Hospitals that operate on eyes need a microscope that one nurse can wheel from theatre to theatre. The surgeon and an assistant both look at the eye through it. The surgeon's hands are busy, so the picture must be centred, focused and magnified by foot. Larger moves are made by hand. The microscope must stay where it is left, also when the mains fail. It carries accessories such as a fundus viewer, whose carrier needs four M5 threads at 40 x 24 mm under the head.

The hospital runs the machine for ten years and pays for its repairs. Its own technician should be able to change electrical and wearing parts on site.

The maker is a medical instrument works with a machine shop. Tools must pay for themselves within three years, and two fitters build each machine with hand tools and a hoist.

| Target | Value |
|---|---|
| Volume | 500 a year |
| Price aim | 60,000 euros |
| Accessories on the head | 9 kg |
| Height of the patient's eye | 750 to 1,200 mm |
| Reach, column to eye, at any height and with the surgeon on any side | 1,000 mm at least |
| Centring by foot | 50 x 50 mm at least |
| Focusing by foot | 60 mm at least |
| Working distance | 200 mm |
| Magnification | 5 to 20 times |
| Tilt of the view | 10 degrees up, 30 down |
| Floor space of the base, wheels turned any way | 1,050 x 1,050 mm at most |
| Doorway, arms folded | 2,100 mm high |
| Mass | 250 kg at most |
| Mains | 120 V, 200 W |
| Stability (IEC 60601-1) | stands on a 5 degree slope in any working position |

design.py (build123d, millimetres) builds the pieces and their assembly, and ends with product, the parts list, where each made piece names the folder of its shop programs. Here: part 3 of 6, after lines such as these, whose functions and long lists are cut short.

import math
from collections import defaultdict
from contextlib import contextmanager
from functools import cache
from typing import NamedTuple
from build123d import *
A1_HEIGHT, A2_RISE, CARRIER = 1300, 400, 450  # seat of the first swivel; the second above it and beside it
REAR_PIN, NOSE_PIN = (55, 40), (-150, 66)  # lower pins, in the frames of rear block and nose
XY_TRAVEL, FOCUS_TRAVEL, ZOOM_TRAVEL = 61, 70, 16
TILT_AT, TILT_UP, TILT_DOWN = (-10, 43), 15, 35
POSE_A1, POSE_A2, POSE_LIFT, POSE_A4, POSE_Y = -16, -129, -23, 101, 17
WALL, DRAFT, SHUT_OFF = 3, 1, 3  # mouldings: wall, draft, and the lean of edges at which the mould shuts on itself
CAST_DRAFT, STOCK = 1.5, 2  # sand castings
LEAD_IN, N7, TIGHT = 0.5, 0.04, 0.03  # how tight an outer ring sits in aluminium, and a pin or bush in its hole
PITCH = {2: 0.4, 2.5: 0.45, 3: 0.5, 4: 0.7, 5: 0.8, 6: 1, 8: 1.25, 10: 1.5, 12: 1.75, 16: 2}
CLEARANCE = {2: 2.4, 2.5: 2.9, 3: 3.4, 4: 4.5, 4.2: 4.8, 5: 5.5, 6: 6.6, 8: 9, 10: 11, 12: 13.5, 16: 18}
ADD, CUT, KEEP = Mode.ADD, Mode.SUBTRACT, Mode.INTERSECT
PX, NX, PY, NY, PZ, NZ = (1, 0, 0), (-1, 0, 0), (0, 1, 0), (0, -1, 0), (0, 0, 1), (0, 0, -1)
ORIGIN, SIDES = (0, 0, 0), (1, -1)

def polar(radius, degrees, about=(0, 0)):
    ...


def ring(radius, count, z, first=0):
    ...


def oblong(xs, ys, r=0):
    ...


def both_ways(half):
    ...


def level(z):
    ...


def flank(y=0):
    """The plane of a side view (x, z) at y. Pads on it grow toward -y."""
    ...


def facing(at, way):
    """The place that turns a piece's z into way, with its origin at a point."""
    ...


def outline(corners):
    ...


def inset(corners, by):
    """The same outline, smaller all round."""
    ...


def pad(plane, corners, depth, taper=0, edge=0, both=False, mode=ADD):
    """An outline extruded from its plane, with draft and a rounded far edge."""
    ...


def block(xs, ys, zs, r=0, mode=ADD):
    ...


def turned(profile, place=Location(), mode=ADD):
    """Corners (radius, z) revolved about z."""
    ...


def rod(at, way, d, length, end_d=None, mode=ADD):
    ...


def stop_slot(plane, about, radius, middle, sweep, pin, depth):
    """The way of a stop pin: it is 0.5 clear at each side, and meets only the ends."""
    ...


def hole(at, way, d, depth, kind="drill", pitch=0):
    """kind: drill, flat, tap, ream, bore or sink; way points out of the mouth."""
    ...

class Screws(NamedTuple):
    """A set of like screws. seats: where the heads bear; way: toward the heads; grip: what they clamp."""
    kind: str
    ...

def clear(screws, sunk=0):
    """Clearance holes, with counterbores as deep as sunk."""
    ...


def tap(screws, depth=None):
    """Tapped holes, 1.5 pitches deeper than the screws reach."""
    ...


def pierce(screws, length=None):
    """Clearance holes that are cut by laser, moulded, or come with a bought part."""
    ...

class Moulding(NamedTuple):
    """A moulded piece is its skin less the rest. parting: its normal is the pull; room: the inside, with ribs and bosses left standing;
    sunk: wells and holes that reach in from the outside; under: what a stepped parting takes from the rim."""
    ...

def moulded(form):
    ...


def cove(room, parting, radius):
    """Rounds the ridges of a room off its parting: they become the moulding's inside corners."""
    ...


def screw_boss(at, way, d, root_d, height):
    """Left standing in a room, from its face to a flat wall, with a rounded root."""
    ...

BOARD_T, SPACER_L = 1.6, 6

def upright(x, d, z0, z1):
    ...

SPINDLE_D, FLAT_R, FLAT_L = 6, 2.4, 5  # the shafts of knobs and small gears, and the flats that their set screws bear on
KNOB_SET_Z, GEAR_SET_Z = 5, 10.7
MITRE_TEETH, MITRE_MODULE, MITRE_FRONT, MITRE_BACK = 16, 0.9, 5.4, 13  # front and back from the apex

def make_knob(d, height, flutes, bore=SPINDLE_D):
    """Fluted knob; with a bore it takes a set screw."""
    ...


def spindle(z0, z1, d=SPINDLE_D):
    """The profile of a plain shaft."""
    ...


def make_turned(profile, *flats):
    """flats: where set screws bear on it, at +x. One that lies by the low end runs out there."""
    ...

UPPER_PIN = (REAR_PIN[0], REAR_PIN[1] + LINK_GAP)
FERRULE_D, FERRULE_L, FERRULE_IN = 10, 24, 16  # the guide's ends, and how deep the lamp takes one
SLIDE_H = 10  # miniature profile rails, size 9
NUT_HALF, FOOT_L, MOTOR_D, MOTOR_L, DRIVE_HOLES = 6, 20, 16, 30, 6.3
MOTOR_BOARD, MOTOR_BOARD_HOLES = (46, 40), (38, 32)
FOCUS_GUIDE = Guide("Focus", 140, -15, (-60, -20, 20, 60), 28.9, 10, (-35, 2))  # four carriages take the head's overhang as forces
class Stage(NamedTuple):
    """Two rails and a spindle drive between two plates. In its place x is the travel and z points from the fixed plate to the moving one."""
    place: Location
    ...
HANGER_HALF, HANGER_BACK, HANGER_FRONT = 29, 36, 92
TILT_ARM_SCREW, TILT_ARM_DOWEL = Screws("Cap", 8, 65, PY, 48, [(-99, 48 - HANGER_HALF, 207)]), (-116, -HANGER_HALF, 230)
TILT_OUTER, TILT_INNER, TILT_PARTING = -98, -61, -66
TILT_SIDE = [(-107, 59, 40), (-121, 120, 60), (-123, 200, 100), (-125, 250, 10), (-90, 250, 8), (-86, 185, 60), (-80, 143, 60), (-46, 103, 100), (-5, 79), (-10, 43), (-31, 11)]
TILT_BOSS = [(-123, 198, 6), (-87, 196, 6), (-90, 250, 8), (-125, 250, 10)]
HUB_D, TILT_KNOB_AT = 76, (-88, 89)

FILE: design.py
# The knob turns an M8 screw through two mitre gears. Its barrel nut lies in a forked lever on the tilt shaft: 17 turns for the range, self-locking
LEVER_ARM, LEVER_AT, GEAR_PLANE, GEAR_FLOOR, GEAR_LID = 22, -2, -76, -85, -67  # from the shaft to the screw, and the lever's angle from square with the head level
KNOB_TO_HUB = Vector(TILT_AT) - Vector(TILT_KNOB_AT)
SCREW_REACH = math.sqrt(KNOB_TO_HUB.length**2 - LEVER_ARM**2)
SCREW_HEADING = math.degrees(math.atan2(KNOB_TO_HUB.Y, KNOB_TO_HUB.X) - math.asin(LEVER_ARM / KNOB_TO_HUB.length))
SCREW_PLACE = Pos(TILT_KNOB_AT[0], GEAR_PLANE, TILT_KNOB_AT[1]) * Rot(0, -SCREW_HEADING, 0)  # x along the screw, from the apex of the mitre gears
TILT_SCREW_D, TILT_NUT, TILT_THRUST = 8, (14, 17.6), (8.2, 14, 1.5)
SCREW_BLOCK_X = (MITRE_BACK + 0.1, round(SCREW_REACH - 29.5, 1))
TILT_COLLAR, TILT_SCREW_END = SCREW_BLOCK_X[1] + TILT_THRUST[2], round(SCREW_REACH + 13)
TILT_SCREW = [(0, MITRE_FRONT + 0.4), (2.5, MITRE_FRONT + 0.4), (2.985, MITRE_FRONT + 0.9), (2.985, MITRE_BACK), (3.99, MITRE_BACK), (3.99, TILT_COLLAR), (5.5, TILT_COLLAR), (5.5, TILT_COLLAR + 2.2),
              (3.2, TILT_COLLAR + 2.2), (3.2, TILT_COLLAR + 4.2), (4, TILT_COLLAR + 4.2), (4, TILT_SCREW_END - 1), (3, TILT_SCREW_END), (0, TILT_SCREW_END)]
TILT_KNOB_SHAFT, TILT_KNOB_SEAT = spindle(MITRE_FRONT + 0.4, 36), GEAR_PLANE - TILT_OUTER + 0.1
TILT_BUSHES, LEVER_KEY, LEVER_KEYWAY = ((20, 23, 6), (12, 14, 6)), (5, 5, 14), 9.3  # in H7 bores, on f7 journals
LEVER_R, LEVER_TIP, LEVER_GAP, LEVER_Z = 17, (29, 12), (10, 9), (GEAR_FLOOR + 0.1, GEAR_LID - 0.1)  # the tip's reach and half width; where the screw's gap begins, and its width
BLOCK_DOWEL, GEAR_DOWEL_D = (36, 8), 4  # takes the screw's thrust from its block
TILT_STOP_R, TILT_STOP_D = 15, 6  # a pin above the hub, in a notch of the lever
CARRIER_OUTER, CARRIER_INNER = -49, -41
TILT_SHAFT = [(0, -91.1), (5.5, -91.1), (5.985, -90.6), (5.985, GEAR_FLOOR + 0.1), (6.5, GEAR_FLOOR + 0.1), (6.995, GEAR_FLOOR + 0.6), (6.995, GEAR_LID - 0.1), (9.5, GEAR_LID - 0.1), (9.985, GEAR_LID + 0.4),
              (9.985, TILT_INNER + 0.05), (11.5, TILT_INNER + 0.05), (11.5, CARRIER_OUTER - 3), (20, CARRIER_OUTER - 3), (20, CARRIER_OUTER), (0, CARRIER_OUTER)]  # z is the head's y
HUB_CAP = [(0, 0), (20.7, 0), (21.04, 0.3), (21.04, 1.7), (20.2, 2.5), (0, 2.5)]
KEY_HEADING = -90 - SCREW_HEADING - LEVER_AT  # the key lies opposite the fork
TILT_SHAFT_PLACE = Pos(TILT_AT[0], 0, TILT_AT[1]) * Rot(-90, 0, 0) * Rot(0, 0, KEY_HEADING)
TILT_END_SCREW = Screws("Button", 6, 12, NZ, 1.6, [(0, 0, TILT_SHAFT[0][1] - 1.6)])
TILT_FLANGE_SCREWS = Screws("Countersunk", 3, 10, NZ, 3, ring(16, 6, CARRIER_OUTER - 3, 30 - KEY_HEADING))


def along_screw(*corners):
    """Corners (along the screw, toward the hub) in the side view."""
    return [(*tuple((SCREW_PLACE * Pos(s, 0, t)).position)[::2], *r) for s, t, *r in corners]


def nut_place(tilted):
    """How far along the screw the nut is, with the eyepieces raised by that angle."""
    return SCREW_REACH + LEVER_ARM * math.tan(math.radians(LEVER_AT + tilted))


def knob_turn(tilted):
    return (nut_place(tilted) - nut_place(0)) * 360 / PITCH[TILT_SCREW_D]


BLOCK_SEATS = ((22, 8), (50, 8))
SCREW_BLOCK_SCREWS = Screws("Cap", 3, 16, PY, 11, [(x, GEAR_FLOOR + 11, z) for x, z in along_screw(*BLOCK_SEATS)])
GEAR_POCKET = along_screw((-10, -10, 5), (SCREW_REACH + 12, -10, 10), (SCREW_REACH + 21, -2, 8), (SCREW_REACH + 20, 26, 12), (SCREW_REACH + 11, 42, 14), (SCREW_REACH - 14, 42, 14), (SCREW_REACH - 28, 14, 5), (-10, 14, 5))
GEAR_LID_SIDE = along_screw((-16, -16, 10), (SCREW_REACH + 12, -12.2, 12), (SCREW_REACH + 35, 8, 24), (SCREW_REACH + 28, 54, 28), (SCREW_REACH - 20, 53, 16), (SCREW_REACH - 36, 34, 30), (-16, 22, 10))
GEAR_LID_SCREWS = Screws("Countersunk", 4, 12, PY, TILT_INNER - GEAR_LID, [(x, TILT_INNER, z) for x, z in along_screw((6, 20), (SCREW_REACH + 26, 22), (SCREW_REACH - 21, 41))])
LID_DOWELS = [(x, GEAR_LID, z) for x, z in along_screw((44, 24), (SCREW_REACH + 8, 47))]  # they keep the two bushes in line


def tilt_arm_casting():
    parting = flank(TILT_PARTING)
    with BuildPart() as casting:
        pad(parting, TILT_SIDE, TILT_PARTING - TILT_OUTER, CAST_DRAFT, 8)
        pad(Plane.YZ.offset(-140), [(TILT_PARTING, 250.5), (-88, 234, 30), (TILT_OUTER - 1, 206), (-110, 260), (TILT_PARTING, 260)], 70, mode=CUT)
        pad(parting, TILT_SIDE, TILT_PARTING - TILT_INNER, CAST_DRAFT)
        turned([(0, 0), (HUB_D / 2 - 0.2, 0), (HUB_D / 2, TILT_INNER - TILT_PARTING), (HUB_D / 2 - 1, TILT_INNER - TILT_OUTER, 7), (0, TILT_INNER - TILT_OUTER)], facing((TILT_AT[0], TILT_INNER, TILT_AT[1]), NY))
        pad(parting, TILT_BOSS, TILT_PARTING + HANGER_HALF - STOCK, CAST_DRAFT)
    return casting.part


def make_tilt_arm():
    hub, knob = ((x, TILT_OUTER, z) for x, z in (TILT_AT, TILT_KNOB_AT))
    with BuildPart() as arm:
        add(tilt_arm_casting())
        block((-130, -80), (-HANGER_HALF, 0), (190, 260), mode=CUT)
        pad(flank(TILT_INNER + 1), inset(GEAR_LID_SIDE, -0.3), TILT_INNER + 1 - GEAR_LID, mode=CUT)
        pad(flank(GEAR_LID), GEAR_POCKET, GEAR_LID - GEAR_FLOOR, mode=CUT)
        hole((knob[0], GEAR_FLOOR, knob[2]), PY, 18, GEAR_FLOOR - GEAR_PLANE + MITRE_BACK + 0.1, "flat")
        hole(knob, NY, SPINDLE_D + 0.03, 12, "ream")
        hole(hub, NY, 42, 1.5, "bore")
        hole((hub[0], TILT_OUTER + 1.5, hub[2]), NY, 20, 5.5, "flat")
        hole((hub[0], TILT_OUTER + 7, hub[2]), NY, TILT_BUSHES[1][1], 8, "ream")
        hole((hub[0], GEAR_FLOOR, hub[2] + TILT_STOP_R), PY, TILT_STOP_D - TIGHT, 8, "ream")
        for at in [(x, GEAR_FLOOR, z) for x, z in along_screw(BLOCK_DOWEL)] + LID_DOWELS:
            hole(at, PY, GEAR_DOWEL_D - TIGHT, 6, "ream")
        tap(TILT_ARM_SCREW)
        hole(TILT_ARM_DOWEL, PY, 8 - TIGHT, 10, "ream")
        tap(SCREW_BLOCK_SCREWS)
        tap(GEAR_LID_SCREWS)
    return arm.part


def make_gear_lid():
    with BuildPart() as lid:
        pad(flank(TILT_INNER), GEAR_LID_SIDE, TILT_INNER - GEAR_LID)
        hole((TILT_AT[0], TILT_INNER, TILT_AT[1]), PY, TILT_BUSHES[0][1], 7, "ream")
        for x, _, z in LID_DOWELS:
            hole((x, TILT_INNER, z), PY, GEAR_DOWEL_D + 0.02, 7, "ream")
        clear(GEAR_LID_SCREWS)
    return lid.part


def make_screw_block():
    """In the frame of the screw."""
    floor, top = GEAR_FLOOR - GEAR_PLANE, GEAR_LID - GEAR_PLANE - 1
    with BuildPart() as bearing:
        block(SCREW_BLOCK_X, (floor, top), (-7, 12))
        hole((SCREW_BLOCK_X[1], 0, 0), PX, TILT_SCREW_D + 0.02, SCREW_BLOCK_X[1] - SCREW_BLOCK_X[0] + 1, "ream")
        hole((BLOCK_DOWEL[0], top, BLOCK_DOWEL[1]), PY, GEAR_DOWEL_D + 0.02, top - floor + 1, "ream")
        clear(SCREW_BLOCK_SCREWS._replace(seats=[(s, floor + SCREW_BLOCK_SCREWS.grip, t) for s, t in BLOCK_SEATS]), top - floor - SCREW_BLOCK_SCREWS.grip)
    return bearing.part


def make_tilt_nut():
    with BuildPart() as nut:
        turned(spindle(*both_ways(TILT_NUT[1] / 2), TILT_NUT[0]))
        hole((TILT_NUT[0] / 2, 0, 0), PX, TILT_SCREW_D, TILT_NUT[0] + 3, "tap")
    return nut.part


def lever_outline():
    """In the frame of the shaft, with the fork toward -x."""
    (reach, half), (low, high), slot = LEVER_TIP, LEVER_Z, TILT_NUT[0] / 2 + 0.02
    lean = math.degrees(math.atan2(half, -reach) - math.acos(LEVER_R / math.hypot(reach, half)))
    with BuildPart() as lever:
        rod((0, 0, low), PZ, 2 * LEVER_R, high - low)
        pad(level(low), [polar(LEVER_R, lean), (-reach, half, 2), (-reach, -half, 2), polar(LEVER_R, -lean)], high - low)
        block((-reach - 10, slot + 0.5 - LEVER_ARM), both_ways(slot), LEVER_Z, slot - 0.01, CUT)
    return lever.part


def make_tilt_lever():
    low, high = LEVER_Z
    with BuildPart() as lever:
        add(lever_outline())
        block((-LEVER_TIP[0], -LEVER_GAP[0]), both_ways(LEVER_R), [GEAR_PLANE + z for z in both_ways(LEVER_GAP[1] / 2)], mode=CUT)
        stop_slot(level(low), (0, 0), TILT_STOP_R, (TILT_UP - TILT_DOWN) / 2 - 90 - KEY_HEADING, TILT_UP + TILT_DOWN, TILT_STOP_D, 4.5)
        hole((0, 0, low), NZ, 14.01, high - low + 1, "ream")
        block((0, LEVER_KEYWAY), both_ways(LEVER_KEY[0] / 2), LEVER_Z, mode=CUT)
    return lever.part


def make_tilt_shaft():
    with BuildPart() as shaft:
        turned(TILT_SHAFT)
        tap(TILT_END_SCREW)
        clear(TILT_FLANGE_SCREWS)
        pad(Plane.YZ.offset(4), oblong(both_ways(LEVER_KEY[0] / 2 - 0.01), (GEAR_PLANE - 7, GEAR_PLANE + 7), LEVER_KEY[0] / 2 - 0.01), 4, mode=CUT)  # P9
    return shaft.part

def make_hub_cap():
    return make_turned(HUB_CAP)


def make_tilt_screw():
    return make_turned(TILT_SCREW, GEAR_SET_Z - 0.2)


def make_tilt_knob_shaft():
    return make_turned(TILT_KNOB_SHAFT, GEAR_SET_Z, TILT_KNOB_SEAT + KNOB_SET_Z)


# ================================================================== focus slide and head
FOCUS_X, FOCUS_MIDDLE, FRAME_T = -2, 32, 10
FRAME_FACE, FRAME_X = CARRIER_INNER + SLIDE_H, (-30, 26)
FOCUS_STAGE = Stage(Location(Plane((FOCUS_X, FRAME_FACE, FOCUS_MIDDLE), NZ, NY)), FOCUS_GUIDE, 20, 0, FOCUS_TRAVEL, FOCUS_MIDDLE - TILT_AT[1])
HEAD_HALF, HEAD_REAR, HEAD_WAIST, OBJECTIVE_X = 60, -40, 52, 102
TUB_TOP, TUB_FLOOR, TUB_UNDER, TUB_WALL, OBJECTIVE_SEAT = 22, -24, -32, 5, -35
TUB_PLAN = [(HEAD_REAR, -HEAD_HALF, 13), (121, -58, 32), (160, -15, 32), (160, 15, 32), (121, 58, 32), (HEAD_REAR, HEAD_HALF, 13)]
SKIRT_PLAN = [(64, -57), (84, -61, 20), *inset(TUB_PLAN, -2)[1:5], (84, 61, 20), (64, 57)]
BRACKET_X, BRACKET_Z, BRACKET_END, BRANCH_Z = (75, 133), (-10, 20), 65, 5
FRAME_TOP, MOTOR_NOTCH, CARRIER_Z = 121, (9, 90), (23.5, 65, 88)  # the frame and the carrier are notched for the motor
FRAME_SCREWS = Screws("Cap", 5, 16, NZ, 4, [(x, FRAME_FACE + FRAME_T / 2, TUB_FLOOR - 4) for x in (-14, 10)])
HEAD_BOARD_AT = (FOCUS_X, FRAME_FACE + FRAME_T + SPACER_L, 54)
HEAD_BOARD_SCREWS = Screws("Cap", 3, 12, PY, BOARD_T + SPACER_L, [(HEAD_BOARD_AT[0] + z * MOTOR_BOARD_HOLES[1] / 2, HEAD_BOARD_AT[1] + BOARD_T, HEAD_BOARD_AT[2] + x * MOTOR_BOARD_HOLES[0] / 2) for x in SIDES for z in SIDES])
HOOD_TOP, HOOD_STEP, HOOD_DRAFT = 130, (110, 0.7), 0.5  # the roof is set back from that height
HOOD_SOCKET_D, HOOD_SOCKETS = 10, [(HEAD_REAR + 1 + (z - 28) * math.tan(math.radians(HOOD_DRAFT)), 38, z) for z in (75, 95)]  # for accessories
HOOD_SCREWS = Screws("Button", 4, 8, PZ, WALL, [(x, FRAME_FACE + FRAME_T / 2, FRAME_TOP + WALL) for x in (-24, 20)])
LIGHT_Z, LIGHT_D = 4, 26  # the illuminator
LIGHT_TUBE = [(5.02, -14), (10, -14), (11, -13), (11, -3), (15, -3), (15, 0), (12.97, 0), (12.97, 8), (12.5, 8), (12.5, 29), (11.02, 29), (11.02, 22), (10, 22), (10, 10.5), (4, 10.5), (4, 10), (5.02, 10)]
# Collector and collimator make a parallel beam of the guide's light. The stop cuts two from it that join the viewing channels, and the objective brings both to the middle of the field, 23 across;
# a small lens spreads a third over the surroundings
GUIDE_SEAT, COLLECTOR_AT, COLLIMATOR_D, TWIN_STOP_T, TWIN_D, SPLITTER = 10, 22, 34, 2, 8, (48, 44, 36)
GUIDE_SET_SCREW = Screws("Set", 4, 6, NX, 0, [(-FERRULE_D / 2 - 6, 0, -8.5)])
SPLITTER_X = OBJECTIVE_X + 4
DECK_T, CHANNEL_X, STEREO_BASE, ZOOM_LENS = 4, 116, 22, 16
DECK_LEVEL = TUB_TOP + DECK_T
DECK_PLAN = [(HEAD_WAIST, -58), (120, -56, 30), (158, -14, 30), (158, 14, 30), (120, 56, 30), (HEAD_WAIST, 58)]
DECK_SCREWS = Screws("Cap", 4, 25, NZ, 16, [(x, side * y, DECK_LEVEL - 16) for x, y in ((60, 49), (148, 14)) for side in SIDES])
ZOOM_SPINDLE, ZOOM_RODS, ZOOM_ROD_D = (100, -38), [(CHANNEL_X - 18, y) for y in (-16, 16)], 5
# Each channel has three fixed lenses, and between them two hollow ones that move together: 0.4 to 2.4 times. The train is afocal at four points of the travel;
# between them the focus strays by a few mm, which the controller takes out with the focus drive
ZOOM_FROM, ZOOM_CARRIAGE_T, POSE_ZOOM = DECK_LEVEL + 1, 5, 6
ZOOM_PITCH = ZOOM_FROM + ZOOM_CARRIAGE_T + ZOOM_TRAVEL - TUB_TOP  # from one fixed lens to the next
ZOOM_LOCK_SEAT, ZOOM_LOCK = ZOOM_PITCH + ZOOM_CARRIAGE_T, dict(d=10, pitch=0.75)  # a lock nut clamps both carriages on the drive's nut, so that the drive can be changed
BRIDGE_SCREW = Screws("Cap", 3, 60, PZ, 2 * ZOOM_PITCH, [(CHANNEL_X + 16, 0, DECK_LEVEL + 2 * ZOOM_PITCH)])  # draws the bridges down on the sleeves that set their heights
LEAD_HOLES, LEAD_HOLE_D = [(129, 27), (129, -27), (82, -44)], 6  # for the grips' buttons and the light knob
ZOOM_KNOB_SEAT = MITRE_BACK + 9.2
ZOOM_MOTOR_SCREWS = Screws("Cap", 3, 8, PZ, DECK_T, [(ZOOM_SPINDLE[0] + x, ZOOM_SPINDLE[1], DECK_LEVEL) for x in (-10, 10)])
SHOULDER, NECK_TOP, NECK_D, TOWER_TOP, TOWER_FACE, ZOOM_KNOB_Z = 68, 90, 80, 112, -57.5, 93
ZOOM_KNOB_SHAFT = spindle(MITRE_FRONT + 0.4, 31.5)
DOVETAIL_D, DOVETAIL_T = 52, 7
GRIP_HEADING, GRIP_Z = math.degrees(math.atan2(38, 42)), 47
GRIP_BUTTON_D, GRIP_END = 12, 46  # the button in each grip frees the brakes; its lead runs through the stud
GRIP = [(2, -10), (3.4, -10), (4, -9.4), (4, -2), (3.1, -2), (3.1, 0), (21, 0), (21, 3), (14.5, 8), (14.5, 24), (13, 24), (13, 44), (11.5, GRIP_END), (GRIP_BUTTON_D / 2, GRIP_END), (GRIP_BUTTON_D / 2, 30), (2, 30)]
GRIP_CATCH_D, GRIP_CATCH_AT = 4, (14.5, 0, 18)  # holds the sterile cap
GRIP_PLACES = [facing((139 - 0.37 * math.cos(math.radians(GRIP_HEADING)), side * (35 - 0.37 * math.sin(math.radians(GRIP_HEADING))), GRIP_Z),
                      (*polar(1, side * GRIP_HEADING), math.tan(math.radians(DRAFT)))) for side in SIDES]
OBJECTIVE_THREAD, OBJECTIVE_LENS = dict(d=65, pitch=0.75), (53, 15.6)
MOUNT_RING = [(27, 7), (29.5, 7), (29.97, 6.5), (29.97, 0), (38, 0), (38, -7), (37, -8), (32.5, -8), (32.5, -3.5), (33, -3.5), (33, -2), (27, -2)]
MOUNT_SCREWS = Screws("Cap", 2.5, 16, PZ, TUB_FLOOR + 0.5 - OBJECTIVE_SEAT, [(*polar(35.4, a, (OBJECTIVE_X, 0)), TUB_FLOOR + 0.5) for a in (0, 120, 240)])
ACCESSORY_HOLES = [(x, y, TUB_UNDER) for x in (8, 48) for y in (-12, 12)]  # M5, for the carrier of a fundus viewer
OBJECTIVE_CELL = [(26.53, 4.5), (32.5, 4.5), (32.5, 1.2), (31.8, 1.2), (31.8, 0), (34, 0), (34, -6), (33, -7), (26, -7), (25, -5), (26.53, -5)]
SOCKET_SEAT = 1.3 - HEAD_HALF
LIGHT_KNOB_AT, LIGHT_BUSH, SOCKETS = (96, -56, 50), dict(d=8, pitch=0.75), [(88, 8, 12), (108, 14, 12)]
ASSISTANT_AT, ASSISTANT_HALF, ASSISTANT_TOP, ASSISTANT_TURN = (104, 144), 36, 81, 8
ASSISTANT_UNDER = -14
ASSISTANT_SIDE = [(106, ASSISTANT_UNDER, 8), (158, ASSISTANT_UNDER, 16), (181, 14, 20), (181, 56, 8), (106, 56, 8)]
ASSISTANT_KNOBS = [((ASSISTANT_AT[0] + side * ASSISTANT_HALF, 160, 42), (side, 0, 0)) for side in SIDES] + [((92, 120, ASSISTANT_UNDER), NZ)]
ASSISTANT_SCREWS = Screws("Cap", 5, 40, PY, 30, [(ASSISTANT_AT[0] + x, BRACKET_END + 30, BRANCH_Z) for x in (-22, 22)])
# The branch's parallel beam is split in two, one half above the other; a mirror under each of the tube's lenses turns one half up: a stereo pair in the surgeon's plane of focus
MIRROR, MIRROR_WELL, BRANCH_D = 12, 17.5, 22
MIRROR_SEATS = [(*polar(STEREO_BASE / 2, ASSISTANT_TURN + side * 90, ASSISTANT_AT), BRANCH_Z + side * BRANCH_D / 4 - MIRROR / 2) for side in SIDES]
# A splitter on the top bridge sends a part of the right channel's light to the rear; a prism turns it into the video tube, whose lens throws it on the camera's sensor
CAMERA_AT, CAMERA_LEAD_Z = (28, HEAD_HALF - 1.8, 84), 99
VIDEO_SPLITTER, VIDEO_BEAM_D, VIDEO_PRISM, S_MOUNT = (14, 36, 12), 8, 10, dict(d=12, pitch=0.5)
VIDEO_REACH = CAMERA_AT[1] - STEREO_BASE / 2 - VIDEO_PRISM / 2
VIDEO_TUBE = [(3.5, -VIDEO_REACH), (7.5, -VIDEO_REACH), (7.5, 0), (5.5, 0), (5.5, 1.2), (6, 1.2), (6, 4.6), (5.6, 5), (4.02, 5), (4.02, 3 - VIDEO_REACH), (3.5, 3 - VIDEO_REACH)]
CAMERA_SCREWS = Screws("Button", 3, 8, NY, WALL + 0.3, [(CAMERA_AT[0] + x, CAMERA_AT[1] - WALL - 0.3, CAMERA_AT[2] - 14) for x in (-12, 12)])


def dovetail_screw(x, y, top):
    return Screws("Set", 5, 10, PY, 0, [(x, y + DOVETAIL_D / 2 - 2 + 10, top - DOVETAIL_T / 2)])


def dovetail_seat(x, y, top, radius):
    hole((x, y, top), PZ, DOVETAIL_D + 0.05, DOVETAIL_T + 0.5, "bore")
    hole((x, y + radius, top - DOVETAIL_T / 2), PY, 5, radius - DOVETAIL_D / 2 + 2, "tap")


def make_focus_carrier():
    with BuildPart() as carrier:
        low, notch, top = CARRIER_Z
        pad(flank(CARRIER_INNER), oblong((-33.5, 29.5), (low, top), 2), CARRIER_INNER - CARRIER_OUTER)
        pad(flank(CARRIER_INNER), oblong([FOCUS_X + x for x in both_ways(MOTOR_NOTCH[0] - 1)], (notch, top + 10), 5), CARRIER_INNER - CARRIER_OUTER, mode=CUT)
        FOCUS_STAGE.drill_moving(CARRIER_INNER - CARRIER_OUTER)
        tap(TILT_FLANGE_SCREWS._replace(way=NY, seats=[tuple((TILT_SHAFT_PLACE * Pos(seat)).position) for seat in TILT_FLANGE_SCREWS.seats]), 9)
    return carrier.part


def make_head_frame():
    with BuildPart() as frame:
        pad(flank(FRAME_FACE + FRAME_T), oblong(FRAME_X, (TUB_FLOOR, FRAME_TOP)), FRAME_T)
        pad(flank(FRAME_FACE + FRAME_T), oblong([FOCUS_X + x for x in both_ways(MOTOR_NOTCH[0])], (MOTOR_NOTCH[1] - 3, FRAME_TOP + 10), 6), FRAME_T, mode=CUT)
        FOCUS_STAGE.drill_fixed()
        for screws in (FRAME_SCREWS, HEAD_BOARD_SCREWS, HOOD_SCREWS):
            tap(screws)
    return frame.part


def head_base_cores():
    rim = TUB_TOP + STOCK
    with BuildPart() as room:
        pad(Plane((0, 0, rim), PX, NZ), inset(TUB_PLAN, TUB_WALL), rim - TUB_FLOOR - STOCK, DRAFT, 3)
        for x, y, _ in DECK_SCREWS.seats:
            rod((x, y, TUB_UNDER), PZ, 19, 62, 16, CUT)
        pad(level(rim), inset(TUB_PLAN, TUB_WALL), 30, 3)
    return [room.part]


def head_base_casting():
    with BuildPart() as casting:
        pad(level(0), inset(TUB_PLAN, 0.6), TUB_TOP + STOCK, DRAFT)
        pad(level(0), TUB_PLAN, TUB_UNDER, DRAFT)
        fillet(casting.faces().sort_by(Axis.Z)[0].edges(), 7)
        pad(Plane(ORIGIN, PX, NZ), SKIRT_PLAN, -TUB_FLOOR + 3, 3, 4)
        rod((OBJECTIVE_X, 0, TUB_UNDER), NZ, 86, TUB_UNDER - OBJECTIVE_SEAT + STOCK, 76)
        for depth in BRACKET_Z:
            pad(level(0), oblong(BRACKET_X, (40, BRACKET_END + 3)), depth, CAST_DRAFT)
    return casting.part


def make_head_base():
    with BuildPart() as base:
        add(head_base_casting())
        add(head_base_cores(), mode=CUT)
        block((-50, 170), (-70, 70), (TUB_TOP, TUB_TOP + 5), mode=CUT)
        rod((OBJECTIVE_X, 0, OBJECTIVE_SEAT), NZ, 90, 5, mode=CUT)
        block((70, 140), (BRACKET_END, 80), (-30, 30), mode=CUT)
        block((FRAME_X[0] - 4.5, FRAME_X[1] + 4.5), (-52.7, FRAME_FACE + FRAME_T + 5), (TUB_FLOOR, TUB_TOP), 6, CUT)
        pad(flank(-50), oblong((TILT_AT[0] - 13, TILT_AT[0] + 13), (-16, 50), 12.9), 15, mode=CUT)  # the tilt shaft runs in this slot
        hole((OBJECTIVE_X, 0, OBJECTIVE_SEAT), NZ, 60, 13, "bore")
        hole((HEAD_REAR - 1, 0, LIGHT_Z), NX, 32, 2, "flat")
        hole((HEAD_REAR + 1, 0, LIGHT_Z), NX, LIGHT_D, 7, "bore")
        hole((HEAD_REAR - 1, 30, LIGHT_Z), NX, 12, 8)  # the cable
        hole((ASSISTANT_AT[0], BRACKET_END, BRANCH_Z), PY, BRANCH_D, 24)
        clear(FRAME_SCREWS, TUB_FLOOR - FRAME_SCREWS.grip - TUB_UNDER + 1)
        clear(DECK_SCREWS, 58)
        tap(ASSISTANT_SCREWS, 15)
        for x, y, z in MOUNT_SCREWS.seats:
            hole((x, y, z + 3), PZ, 5, 3, "flat")
            hole((x, y, OBJECTIVE_SEAT), NZ, CLEARANCE[MOUNT_SCREWS.d], MOUNT_SCREWS.grip + 0.5)
        for at in ACCESSORY_HOLES:
            hole(at, NZ, 5, 12, "tap")
        for x, d, z in SOCKETS:
            hole((x, SOCKET_SEAT - 2.5, z), NY, d + 3.5, 2.5, "flat")
            hole((x, SOCKET_SEAT, z), NY, d, 10, "tap", 1)
    return base.part


def make_socket(d):
    with BuildPart() as socket:
        turned([(0, -9), (d / 2, -9), (d / 2, 0), (d / 2 + 1.2, 0), (d / 2 + 1.2, 1.2), (d / 2 - 1.5, 1.2), (d / 2 - 1.5, -5), (0, -5)])
    return socket.part


def hood_form():
    plan = [(HEAD_REAR + 1, 1 - HEAD_HALF, 12), (HEAD_WAIST - 0.3, 1.8 - HEAD_HALF, 6), (HEAD_WAIST - 0.3, HEAD_HALF - 1.8, 6), (HEAD_REAR + 1, HEAD_HALF - 1, 12)]

    def shape(wall):
        with BuildPart() as body:
            pad(level(TUB_TOP), inset(plan, wall or HOOD_STEP[1]), HOOD_TOP - TUB_TOP - wall, HOOD_DRAFT, 0 if wall else 4.5)
            if not wall:
                pad(level(TUB_TOP), plan, HOOD_STEP[0] - TUB_TOP, HOOD_DRAFT)
            pad(flank(), [(26 - wall, 131 - wall), (60, 140), (60, 117 - 1.3 * wall)], 70, both=True, mode=CUT)
        return body.part

    with BuildPart() as room:
        add(shape(WALL))
        cove(room.part, level(TUB_TOP), WALL / 2)
        for x, y, _ in HOOD_SCREWS.seats:
            screw_boss((x, y, FRAME_TOP), PZ, 13, 14, HOOD_TOP - WALL - FRAME_TOP)
        pad(flank(-50), [(TILT_AT[0] - 15, 10), (TILT_AT[0] + 15, 10), (TILT_AT[0] + 14, 82, 13.5), (TILT_AT[0] - 14, 82, 13.5)], 15)
    with BuildPart() as sunk:
        for seat in HOOD_SCREWS.seats:
            rod(seat, PZ, 8.4, HOOD_TOP - FRAME_TOP, 9.4)
            rod(seat, NZ, CLEARANCE[4], WALL)
    return Moulding(level(TUB_TOP), shape(0), room.part, sunk.part)


def make_hood():
    with BuildPart() as hood:
        moulded(hood_form())
        for x, _, z in CAMERA_SCREWS.seats:
            hole((x, HEAD_HALF, z), PY, CLEARANCE[3], 7)
        hole((CAMERA_AT[0], HEAD_HALF, CAMERA_AT[2]), PY, 16, 7)
        hole((CAMERA_AT[0], HEAD_HALF, CAMERA_LEAD_Z), PY, 5, 7)
        hole((HEAD_WAIST, STEREO_BASE / 2, CAMERA_AT[2]), PX, VIDEO_BEAM_D + 2, 6)
        for _, y, z in HOOD_SOCKETS:
            hole((HEAD_REAR + 1, y, z), NX, HOOD_SOCKET_D, 6)
    return hood.part


def make_hood_socket():
    r, panel = HOOD_SOCKET_D / 2 - 0.05, WALL + 0.2
    return make_turned([(0, -9), (r - 0.3, -9), (r + 0.45, -panel), (r, -panel), (r, 0), (r + 1.5, 0), (r + 1.5, 1.2), (r - 1.5, 1.2), (r - 1.5, -5), (0, -5)])


def make_camera():
    """Its mounting face is z = 0."""
    with BuildPart() as camera:
        block((-18, 18), (-22, 24), (0, 14), 3)
        pad(level(14), oblong((-22, 22), (-24, 26), 5), 32, edge=3)
        rod((-22, -10, 32), NX, 14, 8)
        rod(ORIGIN, PZ, S_MOUNT["d"], 6, mode=CUT)
        for x in (-12, 12):
            rod((x, 14, 0), PZ, 3, 7, mode=CUT)
    return camera.part


def make_twin_stop():
    with BuildPart() as stop:
        rod(ORIGIN, PZ, COLLIMATOR_D, TWIN_STOP_T)
        for x, d in ((-STEREO_BASE / 2, TWIN_D), (0, TWIN_D + 0.5), (STEREO_BASE / 2, TWIN_D)):
            rod((x, 0, 0), PZ, d, TWIN_STOP_T, mode=CUT)
    return stop.part


def lens_seats(z, thickness):
    for side in SIDES:
        hole((CHANNEL_X, side * STEREO_BASE / 2, z), PZ, ZOOM_LENS + 0.05, thickness - 1, "flat")
        hole((CHANNEL_X, side * STEREO_BASE / 2, z - thickness + 1), PZ, ZOOM_LENS - 2, 2)


def make_zoom_deck():
    with BuildPart() as deck:
        pad(level(TUB_TOP), DECK_PLAN, DECK_T)
        lens_seats(DECK_LEVEL, DECK_T)
        for x, y in ZOOM_RODS:
            hole((x, y, DECK_LEVEL), PZ, ZOOM_ROD_D - TIGHT, DECK_T + 1, "ream")
        hole((*ZOOM_SPINDLE, DECK_LEVEL), PZ, 12.5, DECK_T + 1)
        clear(ZOOM_MOTOR_SCREWS)
        tap(BRIDGE_SCREW, DECK_T + 1)
        for x, y in LEAD_HOLES:
            hole((x, y, DECK_LEVEL), PZ, LEAD_HOLE_D, DECK_T + 1)
        for x, y, _ in DECK_SCREWS.seats:
            hole((x, y, DECK_LEVEL), PZ, CLEARANCE[4], DECK_T + 1)
    return deck.part


def make_lead_bush():
    r = LEAD_HOLE_D / 2 - 0.05
    return make_turned([(2, -DECK_T - 1.5), (r - 0.3, -DECK_T - 1.5), (r + 0.45, -DECK_T - 0.1), (r, -DECK_T - 0.1), (r, 0), (r + 1, 0), (r + 1, 1), (2, 1)])


def lens_plate(thickness):
    block((CHANNEL_X - 23, CHANNEL_X + 11), (-22, 22), (0, thickness), 8)
    lens_seats(thickness, thickness)
    for x, y in ZOOM_RODS:
        hole((x, y, thickness), PZ, ZOOM_ROD_D + 0.03, thickness + 1, "ream")


def make_zoom_carriage():
    x, y = ZOOM_SPINDLE
    with BuildPart() as carriage:
        pad(level(0), [(x - 7, y - 7, 6.9), (x + 7, y - 7, 6.9), (x + 7, -22, 4), (x + 16, -22), (x + 16, -12), (x - 7, -12)], ZOOM_CARRIAGE_T)
        lens_plate(ZOOM_CARRIAGE_T)
        hole((x, y, ZOOM_CARRIAGE_T), PZ, 10, ZOOM_CARRIAGE_T + 1, "ream")
    return carriage.part


def make_zoom_bridge():
    with BuildPart() as bridge:
        x = BRIDGE_SCREW.seats[0][0]
        pad(level(0), [(x - 10, -9), (x - 5, -9), (x - 5, -4, 4), (x + 4, -4, 3.9), (x + 4, 4, 3.9), (x - 5, 4, 4), (x - 5, 9), (x - 10, 9)], DECK_T)
        lens_plate(DECK_T)
        hole((x, 0, DECK_T), PZ, CLEARANCE[3], DECK_T + 1)
    return bridge.part


def make_zoom_motor():
    with BuildPart() as motor:
        rod(ORIGIN, NZ, MOTOR_D, MOTOR_L)
        block((-13, 13), (-6, 6), (-5, 0), 3)
        rod(ORIGIN, NZ, 4.04, 10, mode=CUT)
        for x in (-10, 10):
            rod((x, 0, 0), NZ, 3, 5, mode=CUT)
    return motor.part


def make_zoom_screw():
    apex = ZOOM_KNOB_Z - TUB_TOP
    return make_turned([(0, -10), (2, -10), (2, 0.05), (3, 0.05), (3, apex - MITRE_FRONT - 0.4), (0, apex - MITRE_FRONT - 0.4)], apex - GEAR_SET_Z)


def make_zoom_nut():
    with BuildPart() as nut:
        turned([(3.02, TUB_TOP - ZOOM_FROM), (6, TUB_TOP - ZOOM_FROM), (6, 0), (4.99, 0), (4.99, ZOOM_LOCK_SEAT + 3), (3.02, ZOOM_LOCK_SEAT + 3)])
    return nut.part


def zoom_housing_cores():
    x, rim = ZOOM_SPINDLE[0], DECK_LEVEL - STOCK
    with BuildPart() as room:
        pad(level(TUB_TOP), inset(DECK_PLAN, 7), SHOULDER - 6 - TUB_TOP, DRAFT, 3)
        turned([(0, TUB_TOP), (35, TUB_TOP), (34, NECK_TOP - 11, 3), (0, NECK_TOP - 11)], Pos(CHANNEL_X - 2, 0, 0))
        pad(level(TUB_TOP), oblong((x - 15, x + 15), (TOWER_FACE + 3, -27), 5), TOWER_TOP - 6 - TUB_TOP, DRAFT)
        pad(level(TUB_TOP), oblong((x - 13, x + 13), (-40, -10), 5), NECK_TOP - 12 - TUB_TOP, DRAFT)
        pad(level(TUB_TOP), oblong((HEAD_WAIST + 8, x - 6), both_ways(38), 6), NECK_TOP - 14 - TUB_TOP, DRAFT, 3)  # hollows the block behind the neck
        for px, py, _ in DECK_SCREWS.seats:
            rod((px, py, TUB_TOP), PZ, 14, 50, 16, CUT)
        split(bisect_by=level(rim))
        pad(Plane((0, 0, rim), PX, NZ), inset(DECK_PLAN, 0.5), 25, 3)
    return [room.part]


def zoom_housing_casting():
    tower = oblong((ZOOM_SPINDLE[0] - 22, ZOOM_SPINDLE[0] + 22), (TOWER_FACE - 2.5, -23), 8)
    with BuildPart() as casting:
        pad(level(DECK_LEVEL - STOCK), DECK_PLAN, SHOULDER - DECK_LEVEL + STOCK, DRAFT)
        pad(level(DECK_LEVEL - STOCK), oblong((HEAD_WAIST + 0.4, 100), (-46, 46), 8), NECK_TOP - DECK_LEVEL + STOCK + 2, DRAFT, 5)
        turned([(0, SHOULDER - 4), (NECK_D / 2 - 1, SHOULDER - 4), (NECK_D / 2 - 3, NECK_TOP + STOCK), (0, NECK_TOP + STOCK)], Pos(CHANNEL_X, 0, 0))
        pad(level(DECK_LEVEL - STOCK), tower, TOWER_TOP - DECK_LEVEL + STOCK, DRAFT, 5)
    return casting.part


def make_zoom_housing():
    x, y = ZOOM_SPINDLE
    with BuildPart() as housing:
        add(zoom_housing_casting())
        add(zoom_housing_cores(), mode=CUT)
        block((40, 170), (-70, 70), (TUB_TOP, DECK_LEVEL), mode=CUT)
        rod((CHANNEL_X, 0, NECK_TOP), PZ, 82, 30, mode=CUT)
        dovetail_seat(CHANNEL_X, 0, NECK_TOP, NECK_D / 2)
        hole((CHANNEL_X, 0, NECK_TOP - DOVETAIL_T - 0.5), PZ, 40, 5, "flat")
        hole((x, TOWER_FACE - 3, ZOOM_KNOB_Z), NY, 9 - TIGHT, 10, "ream")
        for place in GRIP_PLACES:
            hole(place.position, tuple(place.z_axis.direction), 8, 12, "tap")
        hole((LIGHT_KNOB_AT[0], TOWER_FACE - 2.1, LIGHT_KNOB_AT[2]), NY, LIGHT_BUSH["d"], 8, "tap", LIGHT_BUSH["pitch"])
        hole((HEAD_WAIST, STEREO_BASE / 2, CAMERA_AT[2]), NX, VIDEO_BEAM_D, CHANNEL_X - HEAD_WAIST - 12)
        tap(DECK_SCREWS)
    return housing.part


def make_prism(size, width):
    """Right-angle prism; its legs lie along x and z."""
    with BuildPart() as prism:
        pad(flank(), [(0, 0), (size, 0), (0, size)], width / 2, both=True)
    return prism.part


def assistant_body_cores():
    x, y = ASSISTANT_AT
    with BuildPart() as ways:
        add(Pos(x, y, 0) * Rot(0, 0, 90) * upright(0, 28, BRANCH_Z + 5, ASSISTANT_TOP + 30))
        add(Pos(x, y, BRANCH_Z) * Rot(90, 0, 0) * Rot(0, 0, 90) * upright(0, BRANCH_D, -3, y - BRACKET_END + 30))
    return [ways.part]


def assistant_body_casting():
    x, y = ASSISTANT_AT
    with BuildPart() as casting:
        pad(Plane.YZ.offset(x), ASSISTANT_SIDE, ASSISTANT_HALF, CAST_DRAFT, 7, both=True)
        pad(Plane.YZ.offset(x), oblong((BRACKET_END - 3, 120), BRACKET_Z), BRACKET_X[1] - x, CAST_DRAFT, 3, both=True)
        add(Pos(x, y, 0) * Rot(0, 0, 90) * upright(0, 2 * ASSISTANT_HALF - 2, 50, ASSISTANT_TOP + 3))
    return casting.part


def make_assistant_body():
    x, y = ASSISTANT_AT
    with BuildPart() as body:
        add(assistant_body_casting())
        add(assistant_body_cores(), mode=CUT)
        block((60, 150), (BRACKET_END - 5, BRACKET_END), (-30, 62), mode=CUT)
        rod((x, y, ASSISTANT_TOP), PZ, 80, 5, mode=CUT)
        dovetail_seat(x, y, ASSISTANT_TOP, ASSISTANT_HALF - 1)
        hole((x, y, ASSISTANT_TOP - DOVETAIL_T - 0.5), PZ, 44, ASSISTANT_TOP - DOVETAIL_T - 0.5 - MIRROR_WELL, "bore")
        for sx, sy, sz in MIRROR_SEATS:
            hole((sx, sy, MIRROR_WELL), PZ, 18, MIRROR_WELL - sz, "flat")
        for sx, sy, sz in ASSISTANT_SCREWS.seats:
            hole((sx, ASSISTANT_SIDE[2][0], sz), PY, 9, ASSISTANT_SIDE[2][0] - sy, "flat")
            hole((sx, BRACKET_END, sz), NY, CLEARANCE[5], ASSISTANT_SCREWS.grip + 0.5)
        for at, way in ASSISTANT_KNOBS:
            hole(at, way, 6, 9.5, "tap")
    return body.part


# ================================================================== binocular tube, twice
# Frame: the origin is the middle of the dovetail's face, and x points to the surgeon. In each channel the tube lens and a hollow lens in the pivot make f 170; a roof prism between them
# and a rhomb carries it out to the field stop of an eyepiece of f 20
TUBE_HALF, TUBE_FACE, TUBE_TOP, FOOT_T = 28, 48, 79, 8
TUBE_SIDE = [(-29, FOOT_T, 3), (36, FOOT_T), (TUBE_FACE, 25), (TUBE_FACE, 68), (79, 68), (79, TUBE_TOP), (22, TUBE_TOP, 10), (0, 70, 20), (-29, 50, 14)]
TUBE_FOOT = [(20, -DOVETAIL_T), (25.5, -DOVETAIL_T), (26, -6.5), (26, -6.1), (24, -6.1), (24, -0.9), (26, -0.9), (26, 0), (34, 0), (34, FOOT_T - 1), (33, FOOT_T), (20, FOOT_T)]  # a groove for the clamp screw
TUBE_SCREWS = Screws("Countersunk", 3, 14, NZ, FOOT_T, [(*polar(30, a), 0) for a in (45, 135, 225, 315)])
PRISM_Z, PRISM_X, PRISM_HALF = (38, 62), (-9, 16), 9.5
TUBE_WINDOW, PRISM_COVER_AT = [(-14, PRISM_Z[0], 5), (36, PRISM_Z[0], 5), (36, PRISM_Z[1], 5), (0, PRISM_Z[1], 5), (-14, 48, 5)], (10, 44)
EYE_PIVOT_Z, PIVOT_BASE, EYE_ARM, EYE_SPACING, POSE_EYES = 54, 28, 28, (55, 75), 62
HOLDER_T, HOLDER_R, EYE_LID_T, PIVOT_SEAT, EYE_STOP_R, EYE_STOP_D = 26, (13.6, 20), 2, 4, 15, 3
RHOMB, RHOMB_SEAT, PIVOT_THREAD, PIVOT_LENS_AT = 18, 7.5, dict(d=18, pitch=1), -5.5
EYE_PIVOT = [(7, -7), (8.6, -7), (9, -6.6), (9, -1.6), (8.3, -1.6), (8.3, 0), (9.99, 0), (9.99, PIVOT_SEAT + 0.8), (11.6, PIVOT_SEAT + 0.8), (11.6, RHOMB_SEAT - 0.2), (7.525, RHOMB_SEAT - 0.2),
             (7.525, PIVOT_LENS_AT), (7, PIVOT_LENS_AT)]
# Sleeve and eyepiece stand on the lid. The eyepiece is its own dioptre ring: a turn is 2.5 dioptres, and an O-ring keeps the setting.
DIOPTRE_THREAD, SLEEVE_FLANGE, SLEEVE_TOP, RING_AT, FIELD_STOP = dict(d=36, pitch=1), 6, 23.5, 12.5, 15
EYEPIECE_SKIRT, EYEPIECE_THREAD, EYEPIECE_LENSES, DIOPTRE_TICKS = 9.2, (17.5, 25.7), (28, 37), 20
SLEEVE = [(9, 0), (20, 0), (20, SLEEVE_FLANGE), (18.85, SLEEVE_FLANGE), (18.85, RING_AT - 0.7), (18.1, RING_AT - 0.7), (18.1, RING_AT + 0.7), (18.85, RING_AT + 0.7), (18.85, 14.2), (17.3, 14.2), (17.3, 15.8),
          (18, 15.8), (18, SLEEVE_TOP - 0.5), (17.5, SLEEVE_TOP), (10, SLEEVE_TOP), (10, FIELD_STOP), (9, FIELD_STOP)]
SLEEVE_SCREWS = Screws("Cap", 2.5, 12, PZ, SLEEVE_FLANGE + EYE_LID_T, ring(13.5, 3, SLEEVE_FLANGE))
EYEPIECE = [(19.4, EYEPIECE_SKIRT), (22, EYEPIECE_SKIRT), (22, 29), (19, 29), (19, 38), (20.5, 38), (20.5, 45), (16, 45), (14, 43), (13.02, 43), (13.02, EYEPIECE_LENSES[1]), (12.02, EYEPIECE_LENSES[1]),
            (12.02, EYEPIECE_LENSES[0]), (11, EYEPIECE_LENSES[0]), (11, 27.3), (18.2, 27.3), (18.2, EYEPIECE_THREAD[1]), (18, EYEPIECE_THREAD[1]), (18, EYEPIECE_THREAD[0]), (18.9, EYEPIECE_THREAD[0]),
            (18.9, EYEPIECE_SKIRT + 0.9)]
INVERTER_X, SIDE_KNOB_AT = 50, (70, 73.5)
INVERTER_KNOB = [(0, -8), (5.4, -8), (6, -7.4), (6, -2), (5, -2), (5, 0), (28, 0), (28, 3), (27, 3), (27, 11), (25, 13), (0, 13)]
SIDE_KNOB = [(0, -9), (2, -9), (2.5, -8.5), (2.5, -1.5), (1.9, -1.5), (1.9, 0), (5, 0), (7.5, 26), (10, 27), (10, 37), (9, 38), (0, 38)]
SHIELD_T, BACK_PLATE_T, BACK_PLATE_TOP = 3, 1.5, 42
BACK_PLATE_SCREWS = Screws("Button", 3, 6, NX, BACK_PLATE_T, [(TUBE_SIDE[0][0] - BACK_PLATE_T, y, BACK_PLATE_TOP - 5) for y in (-21, 21)])
INVERTER_FLUTES, INVERTER_FLUTE = 16, (10, 31.2, 3)  # the cutter, how far out its axis stands, and the floor
DIOPTRE_TICK = (2, 22.7, 4)  # the cutter, how far out its axis stands, and the length


def eye_swing(spacing):
    """How far an eyepiece's arm stands out from the plumb."""
    return math.degrees(math.asin((spacing - PIVOT_BASE) / 2 / EYE_ARM))


def eye_place(side, spacing):
    swing = math.radians(eye_swing(spacing))
    return Location(Plane((TUBE_FACE, side * PIVOT_BASE / 2, EYE_PIVOT_Z), (0, side * math.sin(swing), -math.cos(swing)), PX))


def eye_stop(side):
    """The stop pin stands in the middle of the swing."""
    y, z = polar(EYE_STOP_R, side * sum(map(eye_swing, EYE_SPACING)) / 2 - 90, (side * PIVOT_BASE / 2, EYE_PIVOT_Z))
    return TUBE_FACE, y, z


def make_tube_foot():
    with BuildPart() as foot:
        turned(TUBE_FOOT)
        block((-30, -10), [STEREO_BASE / 2 + y for y in both_ways(VIDEO_BEAM_D / 2 + 0.5)], (-DOVETAIL_T, -1.5), mode=CUT)  # the camera's beam passes here
        clear(TUBE_SCREWS)
    return foot.part


def make_tube_body():
    with BuildPart() as body:
        pad(flank(), TUBE_SIDE, TUBE_HALF, both=True)
        pad(flank(), TUBE_WINDOW, TUBE_HALF, both=True, mode=CUT)
        for side in SIDES:
            y = side * STEREO_BASE / 2
            hole((0, y, FOOT_T), NZ, ZOOM_LENS + 0.05, 6, "flat")
            hole((0, y, FOOT_T + 6), NZ, ZOOM_LENS - 2, PRISM_Z[0] - FOOT_T - 5)
            hole((TUBE_FACE, side * PIVOT_BASE / 2, EYE_PIVOT_Z), PX, PIVOT_THREAD["d"], 11, "tap", PIVOT_THREAD["pitch"])
            hole(eye_stop(side), PX, EYE_STOP_D - TIGHT, 5.5, "ream")
            hole((SIDE_KNOB_AT[0], side * TUBE_HALF, SIDE_KNOB_AT[1]), (0, side, 0), 5, 11, "tap")
        hole((INVERTER_X, 0, TUBE_TOP), PZ, 12, 9.5, "tap", 1)
        tap(TUBE_SCREWS)
        tap(BACK_PLATE_SCREWS)
    return body.part


def make_tube_back_plate():
    half = TUBE_HALF - 2
    with BuildPart() as plate:
        pad(Plane.YZ.offset(TUBE_SIDE[0][0] - BACK_PLATE_T), [(-half, BACK_PLATE_TOP, 1), (-half, FOOT_T + 3, 20), (half, FOOT_T + 3, 20), (half, BACK_PLATE_TOP, 1)], BACK_PLATE_T)
        pierce(BACK_PLATE_SCREWS)
    return plate.part


def prism_cover_form():
    """On z = 0; x is the tube's."""
    rim = [(-33, -9), (-13, -24), (20, -24), (36, -10), (36, 10), (20, 24), (-13, 24), (-33, 9)]

    def shape(wall):
        with BuildPart() as body:
            for z, back in ((0, 0), (10 - 0.3 * wall, 0.6), (27 - wall, 9)):
                with BuildSketch(level(z)):
                    add(outline(inset(rim, back + wall * (0.6 if back > 1 else 1))))
            loft(ruled=True)
        return body.part

    with BuildPart() as room:
        add(shape(2))
        cove(room.part, level(0), 1.5)
    return Moulding(level(0), shape(0), room.part)


def make_prism_cover():
    with BuildPart() as cover:
        moulded(prism_cover_form())
    return cover.part


def make_roof_prism():
    """Amici prism about y = 0: the beam comes up through its base and leaves toward +x, turned over by the two faces of the roof."""
    (low, high), reach = PRISM_Z, 40
    ridge = Plane((0, 0, EYE_PIVOT_Z), x_dir=(1, 0, -1), z_dir=(1, 0, 1))
    with BuildPart() as prism:
        block(PRISM_X, both_ways(PRISM_HALF), (low, high - 0.1))
        pad(ridge, [(0, 0), (reach, -reach), (reach, reach)], reach, both=True, mode=KEEP)
    return prism.part


def holder_outline(thickness):
    """It turns about z, and the eyepiece lies at +x."""
    small, large = HOLDER_R
    lean = math.degrees(math.acos((small - large) / EYE_ARM))
    with BuildSketch() as plan:
        Circle(small)
        with Locations((EYE_ARM, 0)):
            Circle(large)
        add(outline([polar(small, lean), polar(small, -lean), polar(large, -lean, (EYE_ARM, 0)), polar(large, lean, (EYE_ARM, 0))]))
    with BuildPart() as body:
        extrude(plan.sketch, amount=thickness)
    return body.part


def sleeve_screws(lid):
    """In the frame of a piece on which the lid's top is at that height."""
    return SLEEVE_SCREWS._replace(seats=[(x + EYE_ARM, y, z + lid) for x, y, z in SLEEVE_SCREWS.seats])


def make_eye_holder():
    half = RHOMB / 2 + 0.1
    with BuildPart() as holder:
        add(holder_outline(HOLDER_T))
        pad(level(RHOMB_SEAT), oblong((-half, EYE_ARM + half), both_ways(half), half - 0.01), HOLDER_T, mode=CUT)
        rod((0, 0, PIVOT_SEAT), PZ, 23.6, HOLDER_T, mode=CUT)
        stop_slot(level(0), (0, 0), EYE_STOP_R, 0, eye_swing(EYE_SPACING[1]) - eye_swing(EYE_SPACING[0]), EYE_STOP_D, PIVOT_SEAT - 1)
        hole((0, 0, PIVOT_SEAT), PZ, 20.03, PIVOT_SEAT + 1, "ream")
        tap(sleeve_screws(HOLDER_T + EYE_LID_T))
    return holder.part


def make_eye_lid():
    with BuildPart() as lid:
        add(holder_outline(EYE_LID_T))
        rod((EYE_ARM, 0, 0), PZ, RHOMB, EYE_LID_T, mode=CUT)
        pierce(sleeve_screws(EYE_LID_T))
    return lid.part


def make_rhomb_prism():
    """Two parallel faces at 45 degrees; its ends are ground round."""
    half = RHOMB / 2
    with BuildPart() as prism:
        pad(flank(), [(-half, 0), (EYE_ARM - half, 0), (EYE_ARM + half, RHOMB), (half, RHOMB)], half, both=True)
        pad(level(0), oblong((-half, EYE_ARM + half), both_ways(half), half - 0.01), RHOMB, mode=KEEP)
    return prism.part


def make_o_ring(bore, cord):
    with BuildPart() as seal:
        Torus((bore + cord) / 2, cord / 2)
    return seal.part


def make_tube_shield():
    with BuildPart() as shield:
        pad(level(0), [(-24, 0), (-24, -32, 23.9), (24, -32, 23.9), (24, 0)], SHIELD_T)
    return shield.part


def make_illuminator_tube():
    with BuildPart() as barrel:
        turned(LIGHT_TUBE)
        hole(GUIDE_SET_SCREW.seats[0], NX, GUIDE_SET_SCREW.d, 7.5, "tap")
    return barrel.part


def make_video_tube():
    return make_turned(VIDEO_TUBE)


def make_mount_ring():
    with BuildPart() as mount:
        turned(MOUNT_RING)
        tap(MOUNT_SCREWS._replace(seats=[(x - OBJECTIVE_X, y, z - OBJECTIVE_SEAT) for x, y, z in MOUNT_SCREWS.seats]))
    return mount.part


def make_objective_cell():
    return make_turned(OBJECTIVE_CELL)


def make_zoom_knob_shaft():
    return make_turned(ZOOM_KNOB_SHAFT, GEAR_SET_Z, ZOOM_KNOB_SEAT + KNOB_SET_Z)


def make_grip_stub():
    with BuildPart() as stub:
        turned(GRIP)
        hole(GRIP_CATCH_AT, PX, GRIP_CATCH_D, 5.5)
    return stub.part


def make_grip_catch():
    r = GRIP_CATCH_D / 2 - 0.025
    return make_turned([(0, -5), (r - 0.3, -5), (r, -4.5), (r, 0), (1.3, 0), (1.3, 0.9, 0.8), (0, 0.9)])


def make_grip_button():
    r = GRIP_BUTTON_D / 2 - 0.03
    return make_turned([(0, -13), (r, -13), (r, 0), (8, 0), (8, 1), (5.5, 1), (5.5, 2.2, 1), (0, 2.2)])


def make_light_encoder():
    return make_turned([(1.52, -8), (4, -8), (4, 0), (5.5, 0), (5.5, 1), (1.52, 1)])


def make_light_knob():
    with BuildPart() as knob:
        add(Pos(0, 0, 1.05) * make_knob(14, 12, 10, 0))
        rod((0, 0, -7), PZ, 3, 9)
    return knob.part


def make_eye_pivot():
    with BuildPart() as pivot:
        turned(EYE_PIVOT)
        for at in ring(9.6, 2, RHOMB_SEAT - 0.2):
            hole(at, PZ, 2, 1.5)  # for a pin spanner
    return pivot.part


def make_eyepiece_sleeve():
    with BuildPart() as sleeve:
        turned(SLEEVE)
        clear(SLEEVE_SCREWS._replace(grip=SLEEVE_FLANGE), SLEEVE_TOP - SLEEVE_FLANGE)
    return sleeve.part


def make_eyepiece():
    d, radius, length = DIOPTRE_TICK
    with BuildPart() as barrel:
        turned(EYEPIECE)
        for at in ring(radius, DIOPTRE_TICKS, EYEPIECE_SKIRT):
            rod(at, PZ, d, length, mode=CUT)
    return barrel.part


def make_side_knob():
    return make_turned(SIDE_KNOB)


def make_inverter_knob():
    d, radius, floor = INVERTER_FLUTE
    with BuildPart() as knob:
        turned(INVERTER_KNOB)
        for at in ring(radius, INVERTER_FLUTES, floor):
            rod(at, PZ, d, 15, mode=CUT)
    return knob.part


# ================================================================== plugs
# Sockets on the boards, as (x, y) of each board
CONTROL_PLUGS = {"A1": (-60, 27), "A2": (-60, 17), "arm": (-60, 4), "lamp": (-60, -10), "bus": (-60, -24),
                 "supply": (-30, 36), "fan": (10, 37), "release": (30, 37), "panel": (60, 10), "screen": (60, -15)}
MOTOR_PLUGS = {"bus in": (-7, 16), "bus out": (6.5, 16), "first": (-19.4, 0), "second": (19.4, 0), "panel": (0, -16)}
PLUG_HEIGHT = 7
CORD_D, HOSE_D, GUIDE_D = 7, 22, 5
MAINS_PLUG_AT, CORD_PLUG_L = (-98, -20, 372), 48
GREY_SHEATH, BLACK_SHEATH, HOSE = "#a9acb0 rubber", "black rubber", "#8d8b88 fabric"

def make_cord_plug():
    """IEC 60320 C13, for the inlet; the cord leaves toward -z."""
    with BuildPart() as plug:
        block((-12, 12), (-8, 8), (-3, 13.9), 2)
        pad(Plane((0, 0, -3), PX, NZ), oblong((-13.5, 13.5), (-10, 10), 3), 28, 6)
        rod((0, 0, -31), NZ, 12, CORD_PLUG_L - 31, 9)
        for x, y in ((-7, -2), (7, -2), (0, 2)):
            block((x - 0.99, x + 0.99), (y - 2, y + 2), (0, 14), mode=CUT)
    return plug.part


def make_mains_plug():
    """NEMA 5-15P, hospital grade; the cord leaves at the origin, toward +z."""
    with BuildPart() as plug:
        turned([(0, -25), (CORD_D / 2, -25), (CORD_D / 2, 0), (5, 0), (7, -16), (13, -20), (16, -34, 3), (16, -54, 2), (0, -54)])
        for x in (-6.35, 6.35):
            block((x - 0.75, x + 0.75), (0, 6.35), (-70, -54))
        rod((0, -8.7, -54), NZ, 4.75, 20)
    return plug.part


# ================================================================== assembly
PLACES, BODIES, JOINS, STEPS = defaultdict(list), defaultdict(list), [], [[]]
JOINTS, STOPS, LOOPS, COUPLES, DRIVES, BENDS = [], [], [], [], [], []
SCREW_KINDS = {"Cap": "ISO4762 M", "Button": "ISO7380 M", "Countersunk": "ISO10642 M", "Set": "ISO4026 M", "Tapping": "TAPPING "}
SCREW_NAMES, DOWEL_NAMES = {}, {}
HERE = Location()


class Link:
    """A body and a frame in it. What is fitted to it takes its place in the order of assembly."""

    def __init__(self, body, frame=HERE):
        self.body, self.frame = body, frame

    def on(self, place=HERE, body=None):
        return Link(body or self.body, self.frame * place)

    def at(self, *point):
        return [round(v, 4) for v in (self.frame * Pos(*point)).position]

    def to(self, way):
        return [round(v, 6) for v in (Rot(self.frame.orientation) * Pos(tuple(way))).position]

    def copy(self, piece, place=HERE):
        PLACES[piece].append(self.frame * place)
        BODIES[self.body].append(f"{piece}-{len(PLACES[piece])}")
        return BODIES[self.body][-1]

    def step(self, names, way, travel, **more):
        STEPS[-1].append({"put": list(names), **({"from": self.to(way), "travel": travel} if STEPS[-1] and "path" not in more else {}), **more})

    def fit(self, piece, way=PZ, travel=100, place=HERE, join=None, **more):
        name = self.copy(piece, place)
        self.step([name], way, travel, **more)
        if join:
            JOINS.append([name, *join])
        return name

    def screw(self, screws, travel=None, **more):
        """Screws that hold metal to metal go in with threadlocker, as do the stubs and the fixed knobs."""
        piece = f"{screws.kind} screw {'' if screws.kind == 'Tapping' else 'M'}{screws.d}x{screws.length}"
        SCREW_NAMES[piece] = f"{SCREW_KINDS[screws.kind]}{screws.d}x{screws.length}"
        names = [self.copy(piece, facing(seat, screws.way)) for seat in screws.seats]
        self.step(names, screws.way, travel or screws.length + 70, **more)
        return names

    def dowel(self, d, length, at, way, into, travel=None):
        DOWEL_NAMES[f"Dowel {d}x{length}"] = f"hardened dowel pin ISO 8734, {d} m6 x {length}"
        return self.fit(f"Dowel {d}x{length}", way, travel or length + 40, facing(at, way), (into, "press"))

    def clinch(self, screws, thickness, into):
        way = tuple(-Vector(screws.way))
        names = [self.copy(f"Clinch nut M{screws.d}", facing(at, way)) for at in screws.points(screws.grip + thickness)]
        self.step(names, way, 10)
        JOINS.extend([name, into, "press"] for name in names)

    @contextmanager
    def group(self, name, way=PZ, travel=100, **more):
        STEPS.append([])
        yield
        steps = STEPS.pop()
        first = not STEPS[-1]
        STEPS[-1].append({"group": name, "steps": steps})
        STEPS[-1].append({"put": [f"@{name}"], **({} if first or "path" in more else {"from": self.to(way), "travel": travel}), **more})

    def joint(self, name, kind, parent, axis, at=ORIGIN, span=None, stop=None, **more):
        JOINTS.append({"name": name, "type": kind, "on": parent.body, "moves": self.body, "at": self.at(*at), "axis": self.to(axis), **({"range": list(span)} if span else {}), **more})
        STOPS.extend({"joint": name, "at": end, "between": list(pair)} for end, pair in zip(span or (), stop or ()))


def unit(link, way, travel, *parts):
    """The parts of one bought unit, each as (link, piece, place), in one step."""
    names = [owner.copy(piece, place) for owner, piece, place in parts]
    link.step(names, way, travel)
    return names


base = Link("base")
carrier = Link("carrier arm", Pos(0, 0, A1_HEIGHT) * Rot(0, 0, POSE_A1))
rear = carrier.on(Pos(CARRIER, 0, A2_RISE) * Rot(0, 0, POSE_A2), "rear block")
arm, link = (rear.on(Pos(x, 0, z) * Rot(0, -POSE_LIFT, 0), body) for (x, z), body in ((REAR_PIN, "spring arm"), (UPPER_PIN, "upper link")))
